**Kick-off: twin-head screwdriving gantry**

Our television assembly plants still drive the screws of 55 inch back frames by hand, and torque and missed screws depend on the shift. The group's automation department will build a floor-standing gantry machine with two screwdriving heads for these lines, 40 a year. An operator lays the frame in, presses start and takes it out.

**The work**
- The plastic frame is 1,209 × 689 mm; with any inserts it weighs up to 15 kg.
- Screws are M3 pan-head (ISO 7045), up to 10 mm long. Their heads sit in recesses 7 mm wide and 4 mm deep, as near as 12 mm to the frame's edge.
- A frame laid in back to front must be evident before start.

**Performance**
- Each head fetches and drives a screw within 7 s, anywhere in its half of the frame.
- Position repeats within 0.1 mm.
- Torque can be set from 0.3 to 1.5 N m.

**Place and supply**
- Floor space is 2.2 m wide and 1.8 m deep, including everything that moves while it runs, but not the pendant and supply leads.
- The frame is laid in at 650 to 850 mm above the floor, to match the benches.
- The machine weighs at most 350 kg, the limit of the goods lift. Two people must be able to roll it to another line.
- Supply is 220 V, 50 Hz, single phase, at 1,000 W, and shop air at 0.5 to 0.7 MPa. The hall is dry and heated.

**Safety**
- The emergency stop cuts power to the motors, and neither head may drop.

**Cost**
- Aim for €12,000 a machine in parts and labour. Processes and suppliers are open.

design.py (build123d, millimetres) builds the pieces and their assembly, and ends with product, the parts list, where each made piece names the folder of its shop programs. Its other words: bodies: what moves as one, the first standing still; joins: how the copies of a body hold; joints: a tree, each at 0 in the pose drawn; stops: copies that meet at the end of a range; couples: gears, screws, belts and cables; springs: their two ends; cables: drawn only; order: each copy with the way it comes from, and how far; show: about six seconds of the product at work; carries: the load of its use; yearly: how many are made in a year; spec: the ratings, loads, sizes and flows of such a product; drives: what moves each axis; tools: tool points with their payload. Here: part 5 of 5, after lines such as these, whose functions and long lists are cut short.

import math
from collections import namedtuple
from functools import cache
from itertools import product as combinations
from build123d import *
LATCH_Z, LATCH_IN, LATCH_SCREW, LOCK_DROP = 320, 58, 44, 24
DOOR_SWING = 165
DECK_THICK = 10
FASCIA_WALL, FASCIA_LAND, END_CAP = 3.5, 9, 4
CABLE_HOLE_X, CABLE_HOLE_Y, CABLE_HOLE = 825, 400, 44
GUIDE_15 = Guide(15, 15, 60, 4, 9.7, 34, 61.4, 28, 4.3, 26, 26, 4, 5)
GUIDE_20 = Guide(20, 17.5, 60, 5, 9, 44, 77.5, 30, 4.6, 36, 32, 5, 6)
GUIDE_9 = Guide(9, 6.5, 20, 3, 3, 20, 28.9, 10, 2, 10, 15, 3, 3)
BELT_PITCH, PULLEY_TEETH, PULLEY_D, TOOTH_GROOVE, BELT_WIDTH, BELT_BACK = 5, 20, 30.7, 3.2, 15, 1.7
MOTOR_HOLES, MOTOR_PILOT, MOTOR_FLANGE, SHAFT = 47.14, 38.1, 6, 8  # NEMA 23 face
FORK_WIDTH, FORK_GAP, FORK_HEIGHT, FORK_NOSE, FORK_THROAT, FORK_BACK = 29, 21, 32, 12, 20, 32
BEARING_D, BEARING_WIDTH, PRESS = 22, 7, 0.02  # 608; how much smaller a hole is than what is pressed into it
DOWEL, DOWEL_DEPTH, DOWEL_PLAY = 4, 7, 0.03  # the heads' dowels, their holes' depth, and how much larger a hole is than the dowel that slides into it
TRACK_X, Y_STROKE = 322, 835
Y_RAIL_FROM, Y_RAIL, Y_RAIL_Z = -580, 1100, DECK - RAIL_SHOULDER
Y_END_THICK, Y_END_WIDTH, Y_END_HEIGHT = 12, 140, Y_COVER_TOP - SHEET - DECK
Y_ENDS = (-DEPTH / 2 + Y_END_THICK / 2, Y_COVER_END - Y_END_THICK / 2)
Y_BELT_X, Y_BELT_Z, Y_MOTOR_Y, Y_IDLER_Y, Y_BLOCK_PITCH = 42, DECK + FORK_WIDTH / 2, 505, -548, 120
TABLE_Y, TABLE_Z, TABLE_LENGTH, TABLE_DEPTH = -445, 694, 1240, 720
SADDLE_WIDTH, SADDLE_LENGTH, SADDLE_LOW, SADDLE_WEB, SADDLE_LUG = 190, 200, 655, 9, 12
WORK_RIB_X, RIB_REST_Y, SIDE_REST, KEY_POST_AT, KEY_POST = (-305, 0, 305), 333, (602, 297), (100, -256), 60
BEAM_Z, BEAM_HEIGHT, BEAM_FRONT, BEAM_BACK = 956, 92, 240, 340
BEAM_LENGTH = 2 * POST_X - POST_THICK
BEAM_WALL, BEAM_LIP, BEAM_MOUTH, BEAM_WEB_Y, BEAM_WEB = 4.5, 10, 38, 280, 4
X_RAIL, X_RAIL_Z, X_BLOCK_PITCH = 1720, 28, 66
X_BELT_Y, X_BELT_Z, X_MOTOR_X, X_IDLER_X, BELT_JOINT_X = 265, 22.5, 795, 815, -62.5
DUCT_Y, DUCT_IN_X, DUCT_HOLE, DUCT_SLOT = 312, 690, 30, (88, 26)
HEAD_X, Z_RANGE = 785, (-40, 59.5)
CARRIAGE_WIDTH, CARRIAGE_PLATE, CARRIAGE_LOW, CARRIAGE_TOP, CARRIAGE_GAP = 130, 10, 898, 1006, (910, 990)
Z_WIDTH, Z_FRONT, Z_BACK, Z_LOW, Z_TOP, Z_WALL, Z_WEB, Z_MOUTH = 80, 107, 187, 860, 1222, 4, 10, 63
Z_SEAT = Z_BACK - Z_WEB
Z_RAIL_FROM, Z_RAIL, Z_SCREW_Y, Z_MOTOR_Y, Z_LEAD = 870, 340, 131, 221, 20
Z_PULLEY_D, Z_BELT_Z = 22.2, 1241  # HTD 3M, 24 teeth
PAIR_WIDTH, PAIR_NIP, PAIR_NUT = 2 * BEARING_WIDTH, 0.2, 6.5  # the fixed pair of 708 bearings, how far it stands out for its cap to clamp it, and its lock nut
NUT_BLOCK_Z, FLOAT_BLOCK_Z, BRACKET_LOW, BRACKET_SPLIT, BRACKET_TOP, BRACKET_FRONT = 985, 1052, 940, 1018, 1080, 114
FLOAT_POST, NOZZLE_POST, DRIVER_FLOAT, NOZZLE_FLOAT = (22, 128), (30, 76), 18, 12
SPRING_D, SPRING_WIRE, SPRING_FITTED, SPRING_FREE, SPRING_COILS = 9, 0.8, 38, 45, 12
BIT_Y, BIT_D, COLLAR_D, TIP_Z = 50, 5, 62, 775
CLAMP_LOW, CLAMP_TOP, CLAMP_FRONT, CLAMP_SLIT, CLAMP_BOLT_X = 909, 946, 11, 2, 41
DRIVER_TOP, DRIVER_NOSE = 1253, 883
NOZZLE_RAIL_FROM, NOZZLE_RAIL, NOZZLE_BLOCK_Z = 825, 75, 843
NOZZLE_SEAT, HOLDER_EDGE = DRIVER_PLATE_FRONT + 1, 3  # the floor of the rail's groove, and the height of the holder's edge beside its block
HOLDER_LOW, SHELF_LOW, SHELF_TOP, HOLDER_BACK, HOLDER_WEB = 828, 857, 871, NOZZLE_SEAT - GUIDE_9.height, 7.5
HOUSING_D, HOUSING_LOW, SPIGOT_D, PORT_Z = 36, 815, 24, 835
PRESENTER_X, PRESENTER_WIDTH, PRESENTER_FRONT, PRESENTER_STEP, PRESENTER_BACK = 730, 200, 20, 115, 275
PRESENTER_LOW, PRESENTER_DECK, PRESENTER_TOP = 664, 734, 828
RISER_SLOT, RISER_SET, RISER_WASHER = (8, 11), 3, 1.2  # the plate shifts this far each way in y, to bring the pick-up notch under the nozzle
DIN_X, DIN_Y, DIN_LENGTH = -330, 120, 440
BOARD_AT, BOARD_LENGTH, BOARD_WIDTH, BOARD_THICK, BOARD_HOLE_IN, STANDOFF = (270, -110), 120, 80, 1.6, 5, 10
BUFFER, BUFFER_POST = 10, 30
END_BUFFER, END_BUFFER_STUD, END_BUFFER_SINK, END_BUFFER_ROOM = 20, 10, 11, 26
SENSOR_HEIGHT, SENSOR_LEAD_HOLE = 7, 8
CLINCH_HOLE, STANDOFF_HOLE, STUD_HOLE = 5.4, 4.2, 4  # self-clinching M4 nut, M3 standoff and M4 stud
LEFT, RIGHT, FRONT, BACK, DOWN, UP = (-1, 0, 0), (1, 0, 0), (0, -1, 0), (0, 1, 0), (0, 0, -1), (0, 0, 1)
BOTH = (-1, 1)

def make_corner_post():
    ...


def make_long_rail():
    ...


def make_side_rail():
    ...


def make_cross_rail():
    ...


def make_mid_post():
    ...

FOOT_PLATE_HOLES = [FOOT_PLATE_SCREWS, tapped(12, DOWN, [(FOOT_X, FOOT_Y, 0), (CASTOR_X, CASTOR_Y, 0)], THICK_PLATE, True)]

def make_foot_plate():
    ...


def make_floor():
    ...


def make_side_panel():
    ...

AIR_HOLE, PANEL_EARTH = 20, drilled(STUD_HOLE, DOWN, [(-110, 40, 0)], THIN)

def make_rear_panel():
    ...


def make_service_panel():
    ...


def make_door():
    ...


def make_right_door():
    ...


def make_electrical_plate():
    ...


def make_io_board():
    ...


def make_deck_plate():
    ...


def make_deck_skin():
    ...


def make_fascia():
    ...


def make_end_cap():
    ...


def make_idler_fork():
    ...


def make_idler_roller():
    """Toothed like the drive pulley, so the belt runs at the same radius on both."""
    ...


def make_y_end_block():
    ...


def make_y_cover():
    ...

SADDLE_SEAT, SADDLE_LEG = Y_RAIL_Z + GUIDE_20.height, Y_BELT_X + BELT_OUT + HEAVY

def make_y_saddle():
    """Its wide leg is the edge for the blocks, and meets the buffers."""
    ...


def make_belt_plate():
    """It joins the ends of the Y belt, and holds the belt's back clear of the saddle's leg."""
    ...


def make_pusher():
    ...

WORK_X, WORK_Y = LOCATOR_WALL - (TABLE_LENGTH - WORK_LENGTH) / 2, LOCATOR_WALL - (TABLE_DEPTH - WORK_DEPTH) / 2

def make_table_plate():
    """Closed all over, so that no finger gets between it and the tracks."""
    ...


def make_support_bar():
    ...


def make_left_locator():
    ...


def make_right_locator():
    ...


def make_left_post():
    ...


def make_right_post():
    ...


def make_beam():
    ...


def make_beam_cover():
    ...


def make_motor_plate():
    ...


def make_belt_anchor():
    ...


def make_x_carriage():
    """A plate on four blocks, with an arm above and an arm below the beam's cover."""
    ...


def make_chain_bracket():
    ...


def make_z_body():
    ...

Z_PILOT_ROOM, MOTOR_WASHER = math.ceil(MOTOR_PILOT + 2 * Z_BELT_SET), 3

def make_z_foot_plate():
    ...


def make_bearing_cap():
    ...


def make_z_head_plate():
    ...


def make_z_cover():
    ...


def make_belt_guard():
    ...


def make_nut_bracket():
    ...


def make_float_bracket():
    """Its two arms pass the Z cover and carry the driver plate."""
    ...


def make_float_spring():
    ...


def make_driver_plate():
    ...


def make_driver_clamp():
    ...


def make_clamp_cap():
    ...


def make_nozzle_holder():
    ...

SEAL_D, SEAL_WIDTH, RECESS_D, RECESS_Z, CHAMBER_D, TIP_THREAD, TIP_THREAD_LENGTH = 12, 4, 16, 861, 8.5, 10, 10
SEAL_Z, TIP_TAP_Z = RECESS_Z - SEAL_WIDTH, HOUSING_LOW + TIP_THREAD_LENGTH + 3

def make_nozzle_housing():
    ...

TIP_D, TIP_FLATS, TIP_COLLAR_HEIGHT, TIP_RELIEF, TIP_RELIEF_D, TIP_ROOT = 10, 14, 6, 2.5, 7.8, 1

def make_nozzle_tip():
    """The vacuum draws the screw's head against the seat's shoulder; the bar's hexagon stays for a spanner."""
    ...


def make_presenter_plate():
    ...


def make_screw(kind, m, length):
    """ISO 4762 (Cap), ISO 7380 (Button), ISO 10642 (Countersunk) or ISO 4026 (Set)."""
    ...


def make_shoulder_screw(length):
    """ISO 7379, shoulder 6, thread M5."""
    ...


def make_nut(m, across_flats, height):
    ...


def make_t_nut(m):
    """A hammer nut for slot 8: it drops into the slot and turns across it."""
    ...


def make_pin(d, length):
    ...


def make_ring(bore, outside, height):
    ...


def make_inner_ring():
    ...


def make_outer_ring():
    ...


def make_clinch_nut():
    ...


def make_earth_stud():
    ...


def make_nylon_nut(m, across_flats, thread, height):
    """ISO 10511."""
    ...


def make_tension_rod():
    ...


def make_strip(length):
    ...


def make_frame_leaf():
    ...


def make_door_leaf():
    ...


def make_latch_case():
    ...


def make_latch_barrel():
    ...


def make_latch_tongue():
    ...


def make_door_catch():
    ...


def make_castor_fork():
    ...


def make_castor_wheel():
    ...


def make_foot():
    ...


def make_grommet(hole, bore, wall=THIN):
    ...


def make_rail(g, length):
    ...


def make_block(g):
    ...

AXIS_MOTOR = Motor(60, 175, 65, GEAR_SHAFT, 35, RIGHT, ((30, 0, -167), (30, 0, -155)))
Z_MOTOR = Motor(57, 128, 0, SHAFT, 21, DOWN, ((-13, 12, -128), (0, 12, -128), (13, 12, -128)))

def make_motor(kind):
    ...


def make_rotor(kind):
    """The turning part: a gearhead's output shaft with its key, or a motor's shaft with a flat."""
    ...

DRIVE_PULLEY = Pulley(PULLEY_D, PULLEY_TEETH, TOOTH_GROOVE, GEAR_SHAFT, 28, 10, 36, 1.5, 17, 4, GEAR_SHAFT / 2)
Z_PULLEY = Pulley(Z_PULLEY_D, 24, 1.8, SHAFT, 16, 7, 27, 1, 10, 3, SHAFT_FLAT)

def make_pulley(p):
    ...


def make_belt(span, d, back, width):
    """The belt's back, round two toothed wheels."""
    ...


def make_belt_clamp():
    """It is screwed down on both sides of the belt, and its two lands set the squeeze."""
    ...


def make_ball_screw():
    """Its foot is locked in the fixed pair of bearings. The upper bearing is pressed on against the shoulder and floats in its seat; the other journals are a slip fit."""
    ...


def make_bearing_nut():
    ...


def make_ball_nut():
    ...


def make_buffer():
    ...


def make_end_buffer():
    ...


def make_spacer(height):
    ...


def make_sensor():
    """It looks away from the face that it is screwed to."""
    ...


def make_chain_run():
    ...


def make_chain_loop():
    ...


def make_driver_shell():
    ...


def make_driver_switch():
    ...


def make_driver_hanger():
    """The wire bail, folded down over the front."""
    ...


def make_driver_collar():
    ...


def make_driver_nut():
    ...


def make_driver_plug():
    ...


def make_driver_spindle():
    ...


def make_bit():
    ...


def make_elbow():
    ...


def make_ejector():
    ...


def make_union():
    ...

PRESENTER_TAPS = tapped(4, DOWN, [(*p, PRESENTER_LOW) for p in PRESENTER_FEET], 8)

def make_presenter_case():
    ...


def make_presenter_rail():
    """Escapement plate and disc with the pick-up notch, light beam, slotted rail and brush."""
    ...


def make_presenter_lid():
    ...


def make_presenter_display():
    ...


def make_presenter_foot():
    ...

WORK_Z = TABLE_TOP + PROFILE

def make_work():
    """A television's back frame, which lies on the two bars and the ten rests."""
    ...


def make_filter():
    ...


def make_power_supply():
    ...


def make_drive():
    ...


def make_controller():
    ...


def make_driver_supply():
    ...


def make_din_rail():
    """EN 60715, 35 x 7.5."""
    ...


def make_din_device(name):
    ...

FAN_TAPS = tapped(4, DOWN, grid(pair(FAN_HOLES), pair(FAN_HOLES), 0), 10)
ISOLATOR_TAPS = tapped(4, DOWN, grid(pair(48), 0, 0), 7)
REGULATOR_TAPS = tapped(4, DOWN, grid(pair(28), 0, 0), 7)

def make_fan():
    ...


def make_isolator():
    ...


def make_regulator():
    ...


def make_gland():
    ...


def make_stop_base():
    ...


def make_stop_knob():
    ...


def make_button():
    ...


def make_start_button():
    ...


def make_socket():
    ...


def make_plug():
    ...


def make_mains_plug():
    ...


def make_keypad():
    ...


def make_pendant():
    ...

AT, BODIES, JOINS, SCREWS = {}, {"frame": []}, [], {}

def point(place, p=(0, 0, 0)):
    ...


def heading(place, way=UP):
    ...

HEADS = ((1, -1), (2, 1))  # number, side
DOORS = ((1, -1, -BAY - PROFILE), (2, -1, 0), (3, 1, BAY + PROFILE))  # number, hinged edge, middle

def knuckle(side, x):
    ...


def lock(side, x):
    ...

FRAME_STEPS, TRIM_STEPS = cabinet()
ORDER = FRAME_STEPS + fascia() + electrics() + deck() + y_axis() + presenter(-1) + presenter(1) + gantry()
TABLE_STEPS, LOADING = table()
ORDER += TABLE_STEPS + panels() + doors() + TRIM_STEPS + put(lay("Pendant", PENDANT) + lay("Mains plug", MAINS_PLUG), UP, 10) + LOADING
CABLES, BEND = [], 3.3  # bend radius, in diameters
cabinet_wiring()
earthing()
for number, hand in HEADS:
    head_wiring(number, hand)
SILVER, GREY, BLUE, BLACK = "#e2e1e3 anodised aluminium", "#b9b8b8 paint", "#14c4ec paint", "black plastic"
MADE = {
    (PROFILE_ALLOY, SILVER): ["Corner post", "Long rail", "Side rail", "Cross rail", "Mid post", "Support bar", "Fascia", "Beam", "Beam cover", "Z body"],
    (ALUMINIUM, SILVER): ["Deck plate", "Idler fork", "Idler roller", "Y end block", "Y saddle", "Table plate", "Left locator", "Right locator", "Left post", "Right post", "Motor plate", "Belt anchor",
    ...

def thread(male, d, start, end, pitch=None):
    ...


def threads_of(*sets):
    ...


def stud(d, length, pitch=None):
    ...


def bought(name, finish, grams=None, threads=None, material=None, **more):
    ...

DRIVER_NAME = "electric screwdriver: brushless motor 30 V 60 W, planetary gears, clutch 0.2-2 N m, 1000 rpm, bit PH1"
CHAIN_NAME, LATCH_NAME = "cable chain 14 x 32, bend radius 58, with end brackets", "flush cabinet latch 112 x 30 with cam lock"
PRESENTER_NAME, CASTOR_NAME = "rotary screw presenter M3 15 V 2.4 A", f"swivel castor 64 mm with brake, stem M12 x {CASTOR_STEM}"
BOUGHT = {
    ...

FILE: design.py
    # Set to 13 for X home, 27 for Y (the saddle passes 24 off, the cover is 31 off) and for Z (the float bracket passes 21 off). From its sensor each axis backs off to its encoder's index.
    # Set to 65 between the heads: that is 52 before the buffer, and two heads that close at full speed stop in 44, 5 ms of delay included.
    "Proximity sensor": bought("photoelectric proximity sensor 24 V NPN with background suppression, range set from 5 to 80 mm, flat 12 x 28", BLACK, 15),
    "Chain run": bought(CHAIN_NAME, BLACK, 220, material="PA6"),
    "Chain loop": bought(CHAIN_NAME, BLACK, 90, material="PA6"),
    "Driver shell": bought(DRIVER_NAME, "#3f74b0 plastic", 520),
    "Driver switch": bought(DRIVER_NAME, "#24303c plastic", 4),
    "Driver hanger": bought(DRIVER_NAME, "blackened steel", 6),
    "Driver collar": bought(DRIVER_NAME, "stainless steel", 330),
    "Driver nut": bought(DRIVER_NAME, BLACK, 60),
    "Driver plug": bought(DRIVER_NAME, "chrome", 30),
    "Driver spindle": bought(DRIVER_NAME, "steel", 110),
    "Bit": bought(DRIVER_NAME, "steel", 11),
    "Bit seal": bought("lip seal 5 x 12 x 4", "black rubber", 1, material="rubber NBR"),
    "Elbow": bought("push-in elbow M5 for 6 mm tube", "brass", 8, stud(5, 4)),
    "Ejector": bought("vacuum ejector with 24 V valve and vacuum switch", "white plastic", 110),
    "Vacuum union": bought("in-line vacuum filter union for 6 mm tube", "#2050d0 plastic", 12),
    "Presenter case": bought(PRESENTER_NAME, "#f4f2f2 paint", 3700, threads_of(PRESENTER_TAPS)),
    "Presenter rail": bought(PRESENTER_NAME, "stainless steel", 300),
    "Presenter lid": bought(PRESENTER_NAME, "#8a8682 plastic", 60),
    "Presenter display": bought(PRESENTER_NAME, "#7a3050 plastic", 10),
    "Presenter foot": bought(PRESENTER_NAME, "black rubber", 15),  # the screw bears on a steel sleeve in the rubber
    "Work": bought("55 inch television back frame", "#1c1c20 plastic", 1400, material="ABS", prop=True),
    "Mains filter": bought("mains filter 250 V 10 A", "zinc steel", 300),
    "Motor supply": bought("power supply 230 V to 48 V 12.5 A 600 W", "aluminium", 1200),
    "Stepper drive": bought("closed-loop stepper drive 48 V 7 A", "black paint", 300),
    "Motion controller": bought("5-axis screwdriving motion controller 24 V 10 W", "#30343a paint", 700),
    "Driver supply": bought("screwdriver supply 230 V to 30 V 60 W with start and torque signals", BLACK, 600),
    "DIN rail": bought(f"DIN rail 35 x 7.5 x {DIN_LENGTH}", "zinc steel", 130),
    "Breaker": bought("circuit breaker 2-pole C10 230 V", "white plastic", 220),
    "Contactor": bought("contactor 3-pole 18 A with mirror contact, coil 24 V", "#d0d0d0 plastic", 380),
    "Motor contactor": bought("contactor 48 V DC 25 A with mirror contact, coil 24 V", "#d0d0d0 plastic", 380),
    "Safety relay": bought("two-channel safety relay 24 V with manual reset, feedback loop, three safety contacts and a signal contact", "yellow plastic", 190),
    "Control supply": bought("power supply 230 V to 24 V 5 A 120 W", "aluminium", 600),
    "Presenter supply": bought("power supply 230 V to 15 V 5 A 75 W", "aluminium", 500),
    "Terminal strip": bought("terminal block 12-way 24 A", "grey plastic", 120),
    "Earth bar": bought("earth terminal block 14-way", "#9ac020 plastic", 110),
    "Earth lug": bought("earth ring terminal M4 with a toothed face", "brass", 0.4),
    "Frame lug": bought("earth ring terminal M5 with a toothed face", "brass", 0.8),
    "Fan": bought("fan 120 x 25 24 V 4 W with finger guard", BLACK, 160, threads_of(FAN_TAPS)),
    "Isolator": bought("main switch 2-pole 230 V 20 A with earth terminal", "#c0281e plastic", 140, threads_of(ISOLATOR_TAPS)),
    "Air regulator": bought("filter regulator G1/4 0.7 MPa with gauge and twin outlet for 6 mm tube", "#c8c8c8 paint", 280, threads_of(REGULATOR_TAPS)),
    "Mains gland": {"bought": "GLAND M16", "finish": BLACK},
    "Gland nut": bought("gland lock nut M16 x 1.5", BLACK, 2, [thread(False, 16, (0, 0, 0), (0, 0, 5), 1.5)]),
    "Stop button": bought("emergency stop button 22 mm, two NC contacts", "#f0b020 plastic", 50, stud(22, 8, 1)),
    "Stop knob": bought("emergency stop button 22 mm, two NC contacts", "#c02040 plastic", 12),
    "Reset button": bought("push button 16 mm 24 V with lamp", "#a01838 plastic", 15, stud(16, 8, 1)),
    "Start button": bought("flush push button 22 mm 24 V", "#209040 plastic", 30, stud(22, 8, 1)),
    "Pendant socket": bought("circular connector GX16 8-pin, keyed", "chrome", 14, stud(16, 8, 1)),
    "Pendant plug": bought("circular connector GX16 8-pin, keyed", BLACK, 22),
    "Mains plug": bought("mains plug 250 V 10 A, 3 pins, moulded on its lead", BLACK, 50),
    "Keypad": bought("self-adhesive membrane keypad, 5 keys", "#a4a0a8 plastic", 6),  # its keys choose the program and clear counters and alarms; none starts a move
    "Pendant": bought("teach pendant with 7 inch touch screen 24 V 6 W", "#30343a plastic", 600),
}
PIECES = {name: {"folder": name.lower().replace(" ", "_"), "material": material, "finish": finish} for (material, finish), names in MADE.items() for name in names} | BOUGHT
PIECES["Pusher"]["flexible"] = True
PIECES["Foot plate"]["threads"] = threads_of(FOOT_PLATE_HOLES[1])
PIECES["Nozzle housing"]["threads"] = [thread(False, TIP_THREAD, (0, 0, HOUSING_LOW), (0, 0, TIP_TAP_Z))]
PIECES["Nozzle tip"]["threads"] = [thread(True, TIP_THREAD, (0, 0, HOUSING_LOW + TIP_RELIEF), (0, 0, HOUSING_LOW + TIP_THREAD_LENGTH))]


def joint(name, kind, on, moves, at, axis, limits=None, **more):
    return {"name": name, "type": kind, "on": on, "moves": moves, "at": list(at), "axis": list(axis), **({"range": list(limits)} if limits else {}), **more}


def belt_axis(axis, k, belt, turn):
    """The joints and couples of the kth belt drive: the clamp on the carriage moves the belt, the belt its pulley and idler."""
    wheels = {part: AT[name][k - 1] for part, name in (("rotor", "Drive pulley"), ("idler", "Idler roller"))}
    joints = [joint(f"{axis} {part}", "hinge", "frame", f"{axis} {part}", point(at), heading(wheels["rotor"])) for part, at in wheels.items()]
    return joints, [{"follows": f"{axis} rotor", "drive": axis, "ratio": turn * 360 / (BELT_PITCH * PULLEY_TEETH), "between": [f"Drive pulley-{k}", f"Belt clamp-{2 * k}"], "belt": belt},
                    {"follows": f"{axis} idler", "drive": f"{axis} rotor", "between": [f"Idler roller-{k}", f"Drive pulley-{k}"], "belt": belt}]


# X and Y: the motor gives 0.7 N m at 1440 rpm, and its drive limits it to 1.05; geared 3:1 at 95% to a pulley of 15.9 mm radius. Each strand is set to 190 N.
# The load's inertia is 3 times the rotor's on X, and 13 times on Y with the full payload. Z: 1.2 N m, and 0.5 at 1200 rpm, on a lead of 20 mm.
BELT_FORCE, Z_FORCE = {"rated": 125, "peak": 188}, {"rated": 140, "peak": 340}
# The ranges run from buffer to buffer. The controller works Y from 0 to Y_STROKE, and X from home until the heads are 210 apart.
Y_RANGE = [end - s * (Y_END_THICK / 2 + END_BUFFER + SADDLE_LENGTH / 2) - TABLE_Y for end, s in zip(Y_ENDS, BOTH)]
X_OVERRUN, X_STROKE = (BEAM_LENGTH - CARRIAGE_WIDTH) / 2 + END_BUFFER_SINK - END_BUFFER - HEAD_X, 2 * HEAD_X - CARRIAGE_WIDTH - END_BUFFER
JOINTS, COUPLES = belt_axis("y", 1, "Y belt-1", 1)
JOINTS.insert(0, joint("y", "slide", "frame", "table", (-TRACK_X, TABLE_Y, SADDLE_SEAT), BACK, Y_RANGE))
DRIVES = [{"joint": "y", "by": ["Axis motor-1", "Axis rotor-1"], **BELT_FORCE, "speed": 500}]
STOPS, SPRINGS = [], []
for k, s in HEADS:
    x = s * HEAD_X
    wheel_joints, wheel_couples = belt_axis(f"x{k}", k + 1, f"X belt-{k}", s)
    JOINTS += [joint(f"x{k}", "slide", "frame", f"carriage {k}", (x, BEAM_FRONT, BEAM_Z), RIGHT, sorted((s * X_OVERRUN, -s * X_STROKE))), *wheel_joints,
               joint(f"z{k}", "slide", f"carriage {k}", f"slide {k}", (x, Z_SEAT, NUT_BLOCK_Z), UP, Z_RANGE),
               joint(f"z{k} screw", "hinge", f"carriage {k}", f"z{k} screw", (x, Z_SCREW_Y, Z_TOP), UP),
               joint(f"z{k} rotor", "hinge", f"carriage {k}", f"z{k} rotor", (x, Z_MOTOR_Y, Z_TOP), UP),
               joint(f"driver float {k}", "slide", f"slide {k}", f"driver {k}", (x, Z_SEAT, FLOAT_BLOCK_Z), UP, (0, DRIVER_FLOAT)),
               joint(f"nozzle float {k}", "slide", f"driver {k}", f"nozzle {k}", (x, NOZZLE_SEAT, NOZZLE_BLOCK_Z), UP, (0, NOZZLE_FLOAT)),
               joint(f"spindle {k}", "hinge", f"driver {k}", f"spindle {k}", (x, BIT_Y, DRIVER_NOSE), DOWN)]
    COUPLES += [*wheel_couples, {"follows": f"z{k} screw", "drive": f"z{k}", "ratio": -360 / Z_LEAD, "between": [f"Ball screw-{k}", f"Ball nut-{k}"], "unit": True},
                {"follows": f"z{k} rotor", "drive": f"z{k} screw", "between": [f"Z pulley-{2 * k - 1}", f"Z pulley-{2 * k}"], "belt": f"Z belt-{k}"}]
    DRIVES += [{"joint": f"x{k}", "by": [f"Axis motor-{k + 1}", f"Axis rotor-{k + 1}"], **BELT_FORCE, "speed": 800},
               {"joint": f"z{k}", "by": [f"Z motor-{k}", f"Z rotor-{k}"], **Z_FORCE, "speed": 400, "brake": True},
               {"joint": f"spindle {k}", "by": [f"Driver collar-{k}", f"Driver spindle-{k}"], "rated": 0.5, "peak": 2, "speed": 6000}]
    STOPS += [{"joint": f"driver float {k}", "at": 0, "between": [f"Float bracket-{k}", f"Nut bracket-{k}"]}, {"joint": f"driver float {k}", "at": DRIVER_FLOAT, "between": [f"Float bracket-{k}", f"Float stop-{k}"]},
              {"joint": f"nozzle float {k}", "at": 0, "between": [f"Nozzle post-{k}", f"Driver clamp-{k}"]}, {"joint": f"nozzle float {k}", "at": NOZZLE_FLOAT, "between": [f"Nozzle holder-{k}", f"Driver nut-{k}"]}]
    SPRINGS += [{"copy": f"Float spring-{2 * k - 2 + n}", "from": [low, [x + u, v, z]], "to": [high, [x + u, v, z + SPRING_FITTED]]}
                for n, low, high, (u, v), z in ((1, f"driver {k}", f"slide {k}", FLOAT_POST, BRACKET_TOP), (2, f"nozzle {k}", f"driver {k}", NOZZLE_POST, SHELF_TOP))]
for k, side, x in DOORS:
    JOINTS += [joint(f"door {k}", "hinge", "frame", f"door {k}", (*knuckle(side, x), LATCH_Z), (0, 0, side), (0, DOOR_SWING), after={f"latch {k}": 90}),
               joint(f"latch {k}", "hinge", f"door {k}", f"latch {k}", lock(side, x), (0, -side, 0), (0, 90), holds_by=[f"Latch barrel-{k}", f"Latch case-{k}"])]


def both(**moves):
    return {name.replace("_", " ") + str(k): value * (-s if name == "x" else 1) for k, s in HEADS for name, value in moves.items()}


# Each head picks a screw at its presenter, the table brings the work, the heads drive the screws, and the table returns.
PICK_X, PICK_Z, SEAT_X = HEAD_X - PRESENTER_X, PRESENTER_DECK + 3 - TIP_Z, {f"x{k}": WORK_X + s * (WORK_RIB_X[2] - HEAD_X) for k, s in HEADS}
ROW_Y, SEAT_Z = BIT_Y - TABLE_Y - WORK_Y + 110, WORK_Z + 21 - TIP_Z
SHOW = [{"move": both(x=PICK_X), "seconds": 0.4}, {"move": both(z=PICK_Z), "seconds": 0.4}, {"move": both(z=50), "seconds": 0.5},
        {"move": {"y": ROW_Y, **SEAT_X}, "seconds": 1.4}, {"move": both(z=SEAT_Z), "seconds": 0.5},
        {"move": both(z=SEAT_Z - 10, nozzle_float_=10, spindle_=3600), "seconds": 0.8, "steady": True}, {"move": both(z=50, nozzle_float_=0), "seconds": 0.5},
        {"move": {"y": 0, **both(x=0)}, "seconds": 1.4}, {"move": both(z=0), "seconds": 0.3}]

product = {
    "name": "Twin-head screwdriving gantry",
    "yearly": 40,
    "pieces": PIECES,
    "bodies": BODIES,
    "joins": JOINS,
    "joints": JOINTS,
    "stops": STOPS,
    "couples": COUPLES,
    "springs": SPRINGS,
    "drives": DRIVES,  # the machine has no guard; a drive that is held back trips on its following error
    "tools": [*[{"on": f"Nozzle tip-{k}", "at": [s * HEAD_X, BIT_Y, TIP_Z], "payload_kg": 0.01} for k, s in HEADS], {"on": "Table plate-1", "at": [0, TABLE_Y, WORK_Z], "payload_kg": 15}],
    # 220 V, 4.7 A: plug, gland, main switch, breaker C10, filter, terminal strip.
    # Earth: the cord's core by the main switch's terminal to the earth bar; from there a lead each to the supplies, electrical plate, deck, frame, floor and all seven panels; a strap from the frame to each door.
    # The contactor feeds the motor supply and both driver supplies; the motor contactor lies in the 48 V rail, so that the supply's stored charge reaches no drive.
    # The stop button opens the safety relay. Its contacts drop both contactors, cut the IO board's 24 V, so that both Z brakes close, and tell the controller.
    # The reset button closes it again, but only if both contactors' mirror contacts show them open. The start button and the far Y limit sensor go to the controller.
    # 48 V, 12.5 A, motor supply: five 7 A drives for the Y, X1, X2 motors (5 A) and Z1, Z2 motors (3 A), each by a motor lead of 4 x 0.75 mm2 and an encoder lead to its drive.
    # 30 V, 2 A, one driver supply a head: the screwdriver, by its five-core cord; start and torque signals to the controller.
    # 24 V, 5 A, control supply: controller with pendant and keypad (0.7 A), safety relay and contactor coils (0.5 A), fan (0.2 A), IO board (0.9 A, fused at 1.5 A).
    # IO board: outputs for two Z brakes (0.25 A) and two ejector valves (0.1 A); inputs for five home sensors, the sensor between the heads and two vacuum switches; ribbon to the controller.
    # 15 V, 5 A, presenter supply: two presenters (2.4 A); their screw-ready leads go to the controller.
    # Air, 0.6 MPa: regulator to both ejectors; vacuum through a filter union to each nozzle, and back through a second one to the vacuum switch.
    "cables": CABLES,
    "order": ORDER,  # the screws of heads, table and pulleys go in with thread locker, and the nozzle tips with sealant
    "show": SHOW,
    "carries": [{"on": ["Support bar-1", "Support bar-2"], "newtons": 250}],
    "spec": {"grams": 300000, "volts": 220, "watts": 1000,
             "flows": [{"of": "air", "bar": 0.7, "in": [s * HEAD_X, BIT_Y, TIP_Z + 1], "out": [s * (HEAD_X + HOUSING_D / 2 + 12), BIT_Y + 14, PORT_Z], "bore": 2} for _, s in HEADS]},
}

if __name__ == "__main__":
    assembly = Compound(children=[
        *[place * make_long_rail() for place in AT["Long rail"]],  # Long rail
        *[place * make_mid_post() for place in AT["Mid post"]],  # Mid post
        *[place * make_cross_rail() for place in AT["Cross rail"]],  # Cross rail
        *[place * make_corner_post() for place in AT["Corner post"]],  # Corner post
        *[place * make_side_rail() for place in AT["Side rail"]],  # Side rail
        *[place * make_t_nut(5) for place in AT["T-nut M5"]],  # T-nut M5
        *[place * make_t_nut(6) for place in AT["T-nut M6"]],  # T-nut M6
        *[place * make_foot_plate() for place in AT["Foot plate"]],  # Foot plate
        *[place * make_floor() for place in AT["Floor"]],  # Floor
        *[place * make_castor_fork() for place in AT["Castor fork"]],  # Castor fork
        *[place * make_castor_wheel() for place in AT["Castor wheel"]],  # Castor wheel
        *[place * make_foot() for place in AT["Levelling foot"]],  # Levelling foot
        *[place * make_nut(12, 18, 6) for place in AT["Lock nut M12"]],  # Lock nut M12
        *[place * make_fascia() for place in AT["Fascia"]],  # Fascia
        *[place * make_end_cap() for place in AT["End cap"]],  # End cap
        *[place * make_keypad() for place in AT["Keypad"]],  # Keypad
        *[place * make_grommet(AIR_HOLE, 13, FASCIA_WALL) for place in AT["Fascia grommet"]],  # Fascia grommet
        *[place * make_stop_base() for place in AT["Stop button"]],  # Stop button
        *[place * make_stop_knob() for place in AT["Stop knob"]],  # Stop knob
        *[place * make_button() for place in AT["Reset button"]],  # Reset button
        *[place * make_start_button() for place in AT["Start button"]],  # Start button
        *[place * make_socket() for place in AT["Pendant socket"]],  # Pendant socket
        *[place * make_plug() for place in AT["Pendant plug"]],  # Pendant plug
        *[place * make_electrical_plate() for place in AT["Electrical plate"]],  # Electrical plate
        *[place * make_clinch_nut() for place in AT["Clinch nut"]],  # Clinch nut
        *[place * make_ring(3, STANDOFF_HOLE, STANDOFF) for place in AT["Board standoff"]],  # Board standoff
        *[place * make_earth_stud() for place in AT["Earth stud"]],  # Earth stud
        *[place * make_filter() for place in AT["Mains filter"]],  # Mains filter
        *[place * make_power_supply() for place in AT["Motor supply"]],  # Motor supply
        *[place * make_drive() for place in AT["Stepper drive"]],  # Stepper drive
        *[place * make_controller() for place in AT["Motion controller"]],  # Motion controller
        *[place * make_driver_supply() for place in AT["Driver supply"]],  # Driver supply
        *[place * make_din_rail() for place in AT["DIN rail"]],  # DIN rail
        *[place * make_din_device("Breaker") for place in AT["Breaker"]],  # Breaker
        *[place * make_din_device("Contactor") for place in AT["Contactor"]],  # Contactor
        *[place * make_din_device("Motor contactor") for place in AT["Motor contactor"]],  # Motor contactor
        *[place * make_din_device("Safety relay") for place in AT["Safety relay"]],  # Safety relay
        *[place * make_din_device("Control supply") for place in AT["Control supply"]],  # Control supply
        *[place * make_din_device("Presenter supply") for place in AT["Presenter supply"]],  # Presenter supply
        *[place * make_din_device("Terminal strip") for place in AT["Terminal strip"]],  # Terminal strip
        *[place * make_din_device("Earth bar") for place in AT["Earth bar"]],  # Earth bar
        *[place * make_ring(4.3, 9, 1) for place in AT["Earth lug"]],  # Earth lug
        *[place * make_nut(4, 7, 3.2) for place in AT["Nut M4"]],  # Nut M4
        *[place * make_ring(5.3, 12, 1) for place in AT["Frame lug"]],  # Frame lug
        *[place * make_io_board() for place in AT["IO board"]],  # IO board
        *[place * make_deck_plate() for place in AT["Deck plate"]],  # Deck plate
        *[place * make_motor(AXIS_MOTOR) for place in AT["Axis motor"]],  # Axis motor
        *[place * make_rotor(AXIS_MOTOR) for place in AT["Axis rotor"]],  # Axis rotor
        *[place * make_pulley(DRIVE_PULLEY) for place in AT["Drive pulley"]],  # Drive pulley
        *[place * make_deck_skin() for place in AT["Deck skin"]],  # Deck skin
        *[place * make_grommet(CABLE_HOLE, 36) for place in AT["Deck grommet"]],  # Deck grommet
        *[place * make_grommet(SENSOR_LEAD_HOLE, 5, DECK_THICK) for place in AT["Sensor grommet"]],  # Sensor grommet
        *[place * make_pin(6, 16) for place in AT["Post dowel"]],  # Post dowel
        *[place * make_rail(GUIDE_20, Y_RAIL) for place in AT["Y rail"]],  # Y rail
        *[place * make_block(GUIDE_20) for place in AT["Y block"]],  # Y block
        *[place * make_idler_roller() for place in AT["Idler roller"]],  # Idler roller
        *[place * make_inner_ring() for place in AT["Bearing inner ring"]],  # Bearing inner ring
        *[place * make_outer_ring() for place in AT["Bearing outer ring"]],  # Bearing outer ring
        *[place * make_ring(SHAFT, 12, FORK_GAP / 2 - BEARING_WIDTH) for place in AT["Idler spacer"]],  # Idler spacer
        *[place * make_idler_fork() for place in AT["Idler fork"]],  # Idler fork
        *[place * make_pin(SHAFT, 28) for place in AT["Idler pin"]],  # Idler pin
        *[place * make_nut(6, 10, 3.2) for place in AT["Lock nut M6"]],  # Lock nut M6
        *[place * make_sensor() for place in AT["Proximity sensor"]],  # Proximity sensor
        *[place * make_y_end_block() for place in AT["Y end block"]],  # Y end block
        *[place * make_buffer() for place in AT["Buffer"]],  # Buffer
        *[place * make_spacer(BUFFER_POST) for place in AT["Buffer post"]],  # Buffer post
        *[place * make_end_buffer() for place in AT["End buffer"]],  # End buffer
        *[place * make_y_saddle() for place in AT["Y saddle"]],  # Y saddle
        *[place * make_belt_plate() for place in AT["Belt plate"]],  # Belt plate
        *[place * make_belt_clamp() for place in AT["Belt clamp"]],  # Belt clamp
        *[place * make_belt(Y_MOTOR_Y - Y_IDLER_Y, PULLEY_D, BELT_BACK, BELT_WIDTH) for place in AT["Y belt"]],  # Y belt
        *[place * make_y_cover() for place in AT["Y cover"]],  # Y cover
        *[place * make_presenter_case() for place in AT["Presenter case"]],  # Presenter case
        *[place * make_presenter_rail() for place in AT["Presenter rail"]],  # Presenter rail
        *[place * make_presenter_lid() for place in AT["Presenter lid"]],  # Presenter lid
        *[place * make_presenter_display() for place in AT["Presenter display"]],  # Presenter display
        *[place * make_presenter_foot() for place in AT["Presenter foot"]],  # Presenter foot
        *[place * make_presenter_plate() for place in AT["Presenter plate"]],  # Presenter plate
        *[place * make_ring(5.3, 15, RISER_WASHER) for place in AT["Presenter washer"]],  # Presenter washer
        *[place * make_beam() for place in AT["Beam"]],  # Beam
        *[place * make_grommet(DUCT_HOLE, 24, BEAM_WALL) for place in AT["Duct grommet"]],  # Duct grommet
        *[place * make_rail(GUIDE_15, X_RAIL) for place in AT["X rail"]],  # X rail
        *[place * make_belt_anchor() for place in AT["Belt anchor"]],  # Belt anchor
        *[place * make_x_carriage() for place in AT["X carriage"]],  # X carriage
        *[place * make_block(GUIDE_15) for place in AT["Block 15"]],  # Block 15
        *[place * make_motor_plate() for place in AT["Motor plate"]],  # Motor plate
        *[place * make_tension_rod() for place in AT["Tension rod"]],  # Tension rod
        *[place * make_belt(X_MOTOR_X + X_IDLER_X, PULLEY_D, BELT_BACK, BELT_WIDTH) for place in AT["X belt"]],  # X belt
        *[place * make_left_post() for place in AT["Left post"]],  # Left post
        *[place * make_nylon_nut(6, 10, 5.2, 7) for place in AT["Nylon nut M6"]],  # Nylon nut M6
        *[place * make_right_post() for place in AT["Right post"]],  # Right post
        *[place * make_beam_cover() for place in AT["Beam cover"]],  # Beam cover
        *[place * make_chain_run() for place in AT["Chain run"]],  # Chain run
        *[place * make_chain_loop() for place in AT["Chain loop"]],  # Chain loop
        *[place * make_chain_bracket() for place in AT["Chain bracket"]],  # Chain bracket
        *[place * make_z_body() for place in AT["Z body"]],  # Z body
        *[place * make_rail(GUIDE_15, Z_RAIL) for place in AT["Z rail"]],  # Z rail
        *[place * make_ball_screw() for place in AT["Ball screw"]],  # Ball screw
        *[place * make_ball_nut() for place in AT["Ball nut"]],  # Ball nut
        *[place * make_nut_bracket() for place in AT["Nut bracket"]],  # Nut bracket
        *[place * make_float_bracket() for place in AT["Float bracket"]],  # Float bracket
        *[place * make_float_spring() for place in AT["Float spring"]],  # Float spring
        *[place * make_shoulder_screw(BRACKET_TOP + SPRING_FITTED - BRACKET_SPLIT) for place in AT["Float post"]],  # Float post
        *[place * make_shoulder_screw(BRACKET_TOP + DRIVER_FLOAT - BRACKET_SPLIT) for place in AT["Float stop"]],  # Float stop
        *[place * make_z_foot_plate() for place in AT["Z foot plate"]],  # Z foot plate
        *[place * make_pin(DOWEL, 12) for place in AT["Dowel"]],  # Dowel
        *[place * make_ring(SHAFT, 12.5, PAIR_WIDTH) for place in AT["Fixed bearing inner rings"]],  # Fixed bearing inner rings
        *[place * make_ring(12.6, BEARING_D, PAIR_WIDTH) for place in AT["Fixed bearing outer rings"]],  # Fixed bearing outer rings
        *[place * make_bearing_cap() for place in AT["Bearing cap"]],  # Bearing cap
        *[place * make_bearing_nut() for place in AT["Bearing nut"]],  # Bearing nut
        *[place * make_z_head_plate() for place in AT["Z head plate"]],  # Z head plate
        *[place * make_motor(Z_MOTOR) for place in AT["Z motor"]],  # Z motor
        *[place * make_rotor(Z_MOTOR) for place in AT["Z rotor"]],  # Z rotor
        *[place * make_pulley(Z_PULLEY) for place in AT["Z pulley"]],  # Z pulley
        *[place * make_ring(4.3, 12, MOTOR_WASHER) for place in AT["Motor washer"]],  # Motor washer
        *[place * make_nylon_nut(4, 7, 3.2, 5) for place in AT["Nylon nut M4"]],  # Nylon nut M4
        *[place * make_belt(Z_MOTOR_Y - Z_SCREW_Y, Z_PULLEY_D, 1.2, 9) for place in AT["Z belt"]],  # Z belt
        *[place * make_belt_guard() for place in AT["Belt guard"]],  # Belt guard
        *[place * make_z_cover() for place in AT["Z cover"]],  # Z cover
        *[place * make_ejector() for place in AT["Ejector"]],  # Ejector
        *[place * make_driver_plate() for place in AT["Driver plate"]],  # Driver plate
        *[place * make_driver_clamp() for place in AT["Driver clamp"]],  # Driver clamp
        *[place * make_rail(GUIDE_9, NOZZLE_RAIL) for place in AT["Nozzle rail"]],  # Nozzle rail
        *[place * make_block(GUIDE_9) for place in AT["Nozzle block"]],  # Nozzle block
        *[place * make_nozzle_holder() for place in AT["Nozzle holder"]],  # Nozzle holder
        *[place * make_shoulder_screw(CLAMP_TOP - SHELF_TOP) for place in AT["Nozzle post"]],  # Nozzle post
        *[place * make_union() for place in AT["Vacuum union"]],  # Vacuum union
        *[place * make_driver_shell() for place in AT["Driver shell"]],  # Driver shell
        *[place * make_driver_switch() for place in AT["Driver switch"]],  # Driver switch
        *[place * make_driver_hanger() for place in AT["Driver hanger"]],  # Driver hanger
        *[place * make_driver_collar() for place in AT["Driver collar"]],  # Driver collar
        *[place * make_driver_nut() for place in AT["Driver nut"]],  # Driver nut
        *[place * make_driver_plug() for place in AT["Driver plug"]],  # Driver plug
        *[place * make_driver_spindle() for place in AT["Driver spindle"]],  # Driver spindle
        *[place * make_bit() for place in AT["Bit"]],  # Bit
        *[place * make_clamp_cap() for place in AT["Clamp cap"]],  # Clamp cap
        *[place * make_nozzle_housing() for place in AT["Nozzle housing"]],  # Nozzle housing
        *[place * make_ring(BIT_D, SEAL_D, SEAL_WIDTH) for place in AT["Bit seal"]],  # Bit seal
        *[place * make_nozzle_tip() for place in AT["Nozzle tip"]],  # Nozzle tip
        *[place * make_elbow() for place in AT["Elbow"]],  # Elbow
        *[place * make_table_plate() for place in AT["Table plate"]],  # Table plate
        *[place * make_left_locator() for place in AT["Left locator"]],  # Left locator
        *[place * make_right_locator() for place in AT["Right locator"]],  # Right locator
        *[place * make_support_bar() for place in AT["Support bar"]],  # Support bar
        *[place * make_pusher() for place in AT["Pusher"]],  # Pusher
        *[place * make_spacer(KEY_POST) for place in AT["Key post"]],  # Key post
        *[place * make_work() for place in AT["Work"]],  # Work
        *[place * make_side_panel() for place in AT["Side panel"]],  # Side panel
        *[place * make_rear_panel() for place in AT["Rear panel"]],  # Rear panel
        *[place * make_service_panel() for place in AT["Service panel"]],  # Service panel
        *[place * make_fan() for place in AT["Fan"]],  # Fan
        *[place * make_isolator() for place in AT["Isolator"]],  # Isolator
        *[place * make_regulator() for place in AT["Air regulator"]],  # Air regulator
        *[place * make_grommet(AIR_HOLE, 13) for place in AT["Air grommet"]],  # Air grommet

        *[place * make_gland() for place in AT["Mains gland"]],  # Mains gland
        *[place * make_nut(16, 22, 5) for place in AT["Gland nut"]],  # Gland nut
        *[place * make_door_catch() for place in AT["Door catch"]],  # Door catch
        *[place * make_door() for place in AT["Door"]],  # Door
        *[place * make_frame_leaf() for place in AT["Frame leaf"]],  # Frame leaf
        *[place * make_door_leaf() for place in AT["Door leaf"]],  # Door leaf
        *[place * make_nut(5, 8, 4.7) for place in AT["Nut M5"]],  # Nut M5
        *[place * make_latch_case() for place in AT["Latch case"]],  # Latch case
        *[place * make_latch_barrel() for place in AT["Latch barrel"]],  # Latch barrel
        *[place * make_latch_tongue() for place in AT["Latch tongue"]],  # Latch tongue
        *[place * make_right_door() for place in AT["Right door"]],  # Right door
        *[place * make_pendant() for place in AT["Pendant"]],  # Pendant
        *[place * make_mains_plug() for place in AT["Mains plug"]],  # Mains plug
        *[place * make_strip(540) for place in AT["Slot strip 540"]],  # Slot strip 540
        *[place * make_strip(1100) for place in AT["Slot strip 1100"]],  # Slot strip 1100
        *[place * make_strip(460) for place in AT["Slot strip 460"]],  # Slot strip 460
        *[place * make_strip(1700) for place in AT["Slot strip 1700"]],  # Slot strip 1700
        *[place * make_strip(70) for place in AT["Slot strip 70"]],  # Slot strip 70
        *[place * make_strip(202) for place in AT["Slot strip 202"]],  # Slot strip 202
        *[place * make_strip(30) for place in AT["Slot strip 30"]],  # Slot strip 30
        *[place * make_strip(400) for place in AT["Slot strip 400"]],  # Slot strip 400
        *[place * make_screw("Button", 3, 8) for place in AT["Button screw M3x8"]],  # Button screw M3x8
        *[place * make_screw("Button", 4, 6) for place in AT["Button screw M4x6"]],  # Button screw M4x6
        *[place * make_screw("Button", 4, 8) for place in AT["Button screw M4x8"]],  # Button screw M4x8
        *[place * make_screw("Button", 4, 10) for place in AT["Button screw M4x10"]],  # Button screw M4x10
        *[place * make_screw("Button", 4, 12) for place in AT["Button screw M4x12"]],  # Button screw M4x12
        *[place * make_screw("Button", 4, 16) for place in AT["Button screw M4x16"]],  # Button screw M4x16
        *[place * make_screw("Button", 4, 25) for place in AT["Button screw M4x25"]],  # Button screw M4x25
        *[place * make_screw("Button", 5, 8) for place in AT["Button screw M5x8"]],  # Button screw M5x8
        *[place * make_screw("Button", 5, 10) for place in AT["Button screw M5x10"]],  # Button screw M5x10
        *[place * make_screw("Button", 5, 12) for place in AT["Button screw M5x12"]],  # Button screw M5x12
        *[place * make_screw("Button", 5, 16) for place in AT["Button screw M5x16"]],  # Button screw M5x16
        *[place * make_screw("Button", 6, 20) for place in AT["Button screw M6x20"]],  # Button screw M6x20
        *[place * make_screw("Button", 8, 20) for place in AT["Button screw M8x20"]],  # Button screw M8x20
        *[place * make_screw("Cap", 3, 6) for place in AT["Cap screw M3x6"]],  # Cap screw M3x6
        *[place * make_screw("Cap", 3, 8) for place in AT["Cap screw M3x8"]],  # Cap screw M3x8
        *[place * make_screw("Cap", 3, 10) for place in AT["Cap screw M3x10"]],  # Cap screw M3x10
        *[place * make_screw("Cap", 3, 12) for place in AT["Cap screw M3x12"]],  # Cap screw M3x12
        *[place * make_screw("Cap", 3, 20) for place in AT["Cap screw M3x20"]],  # Cap screw M3x20
        *[place * make_screw("Cap", 4, 8) for place in AT["Cap screw M4x8"]],  # Cap screw M4x8
        *[place * make_screw("Cap", 4, 10) for place in AT["Cap screw M4x10"]],  # Cap screw M4x10
        *[place * make_screw("Cap", 4, 12) for place in AT["Cap screw M4x12"]],  # Cap screw M4x12
        *[place * make_screw("Cap", 4, 14) for place in AT["Cap screw M4x14"]],  # Cap screw M4x14
        *[place * make_screw("Cap", 4, 16) for place in AT["Cap screw M4x16"]],  # Cap screw M4x16
        *[place * make_screw("Cap", 4, 20) for place in AT["Cap screw M4x20"]],  # Cap screw M4x20
        *[place * make_screw("Cap", 4, 25) for place in AT["Cap screw M4x25"]],  # Cap screw M4x25
        *[place * make_screw("Cap", 4, 30) for place in AT["Cap screw M4x30"]],  # Cap screw M4x30
        *[place * make_screw("Cap", 4, 45) for place in AT["Cap screw M4x45"]],  # Cap screw M4x45
        *[place * make_screw("Cap", 5, 12) for place in AT["Cap screw M5x12"]],  # Cap screw M5x12
        *[place * make_screw("Cap", 5, 16) for place in AT["Cap screw M5x16"]],  # Cap screw M5x16
        *[place * make_screw("Cap", 5, 20) for place in AT["Cap screw M5x20"]],  # Cap screw M5x20
        *[place * make_screw("Cap", 5, 40) for place in AT["Cap screw M5x40"]],  # Cap screw M5x40
        *[place * make_screw("Cap", 6, 30) for place in AT["Cap screw M6x30"]],  # Cap screw M6x30
        *[place * make_screw("Cap", 6, 40) for place in AT["Cap screw M6x40"]],  # Cap screw M6x40
        *[place * make_screw("Cap", 8, 50) for place in AT["Cap screw M8x50"]],  # Cap screw M8x50
        *[place * make_screw("Cap", 8, 55) for place in AT["Cap screw M8x55"]],  # Cap screw M8x55
        *[place * make_screw("Countersunk", 4, 8) for place in AT["Countersunk screw M4x8"]],  # Countersunk screw M4x8
        *[place * make_screw("Countersunk", 4, 20) for place in AT["Countersunk screw M4x20"]],  # Countersunk screw M4x20
        *[place * make_screw("Countersunk", 5, 16) for place in AT["Countersunk screw M5x16"]],  # Countersunk screw M5x16
        *[place * make_screw("Countersunk", 6, 16) for place in AT["Countersunk screw M6x16"]],  # Countersunk screw M6x16
        *[place * make_screw("Countersunk", 6, 20) for place in AT["Countersunk screw M6x20"]],  # Countersunk screw M6x20
        *[place * make_screw("Set", 3, 5) for place in AT["Set screw M3x5"]],  # Set screw M3x5
        *[place * make_screw("Set", 4, 8) for place in AT["Set screw M4x8"]],  # Set screw M4x8
    ])
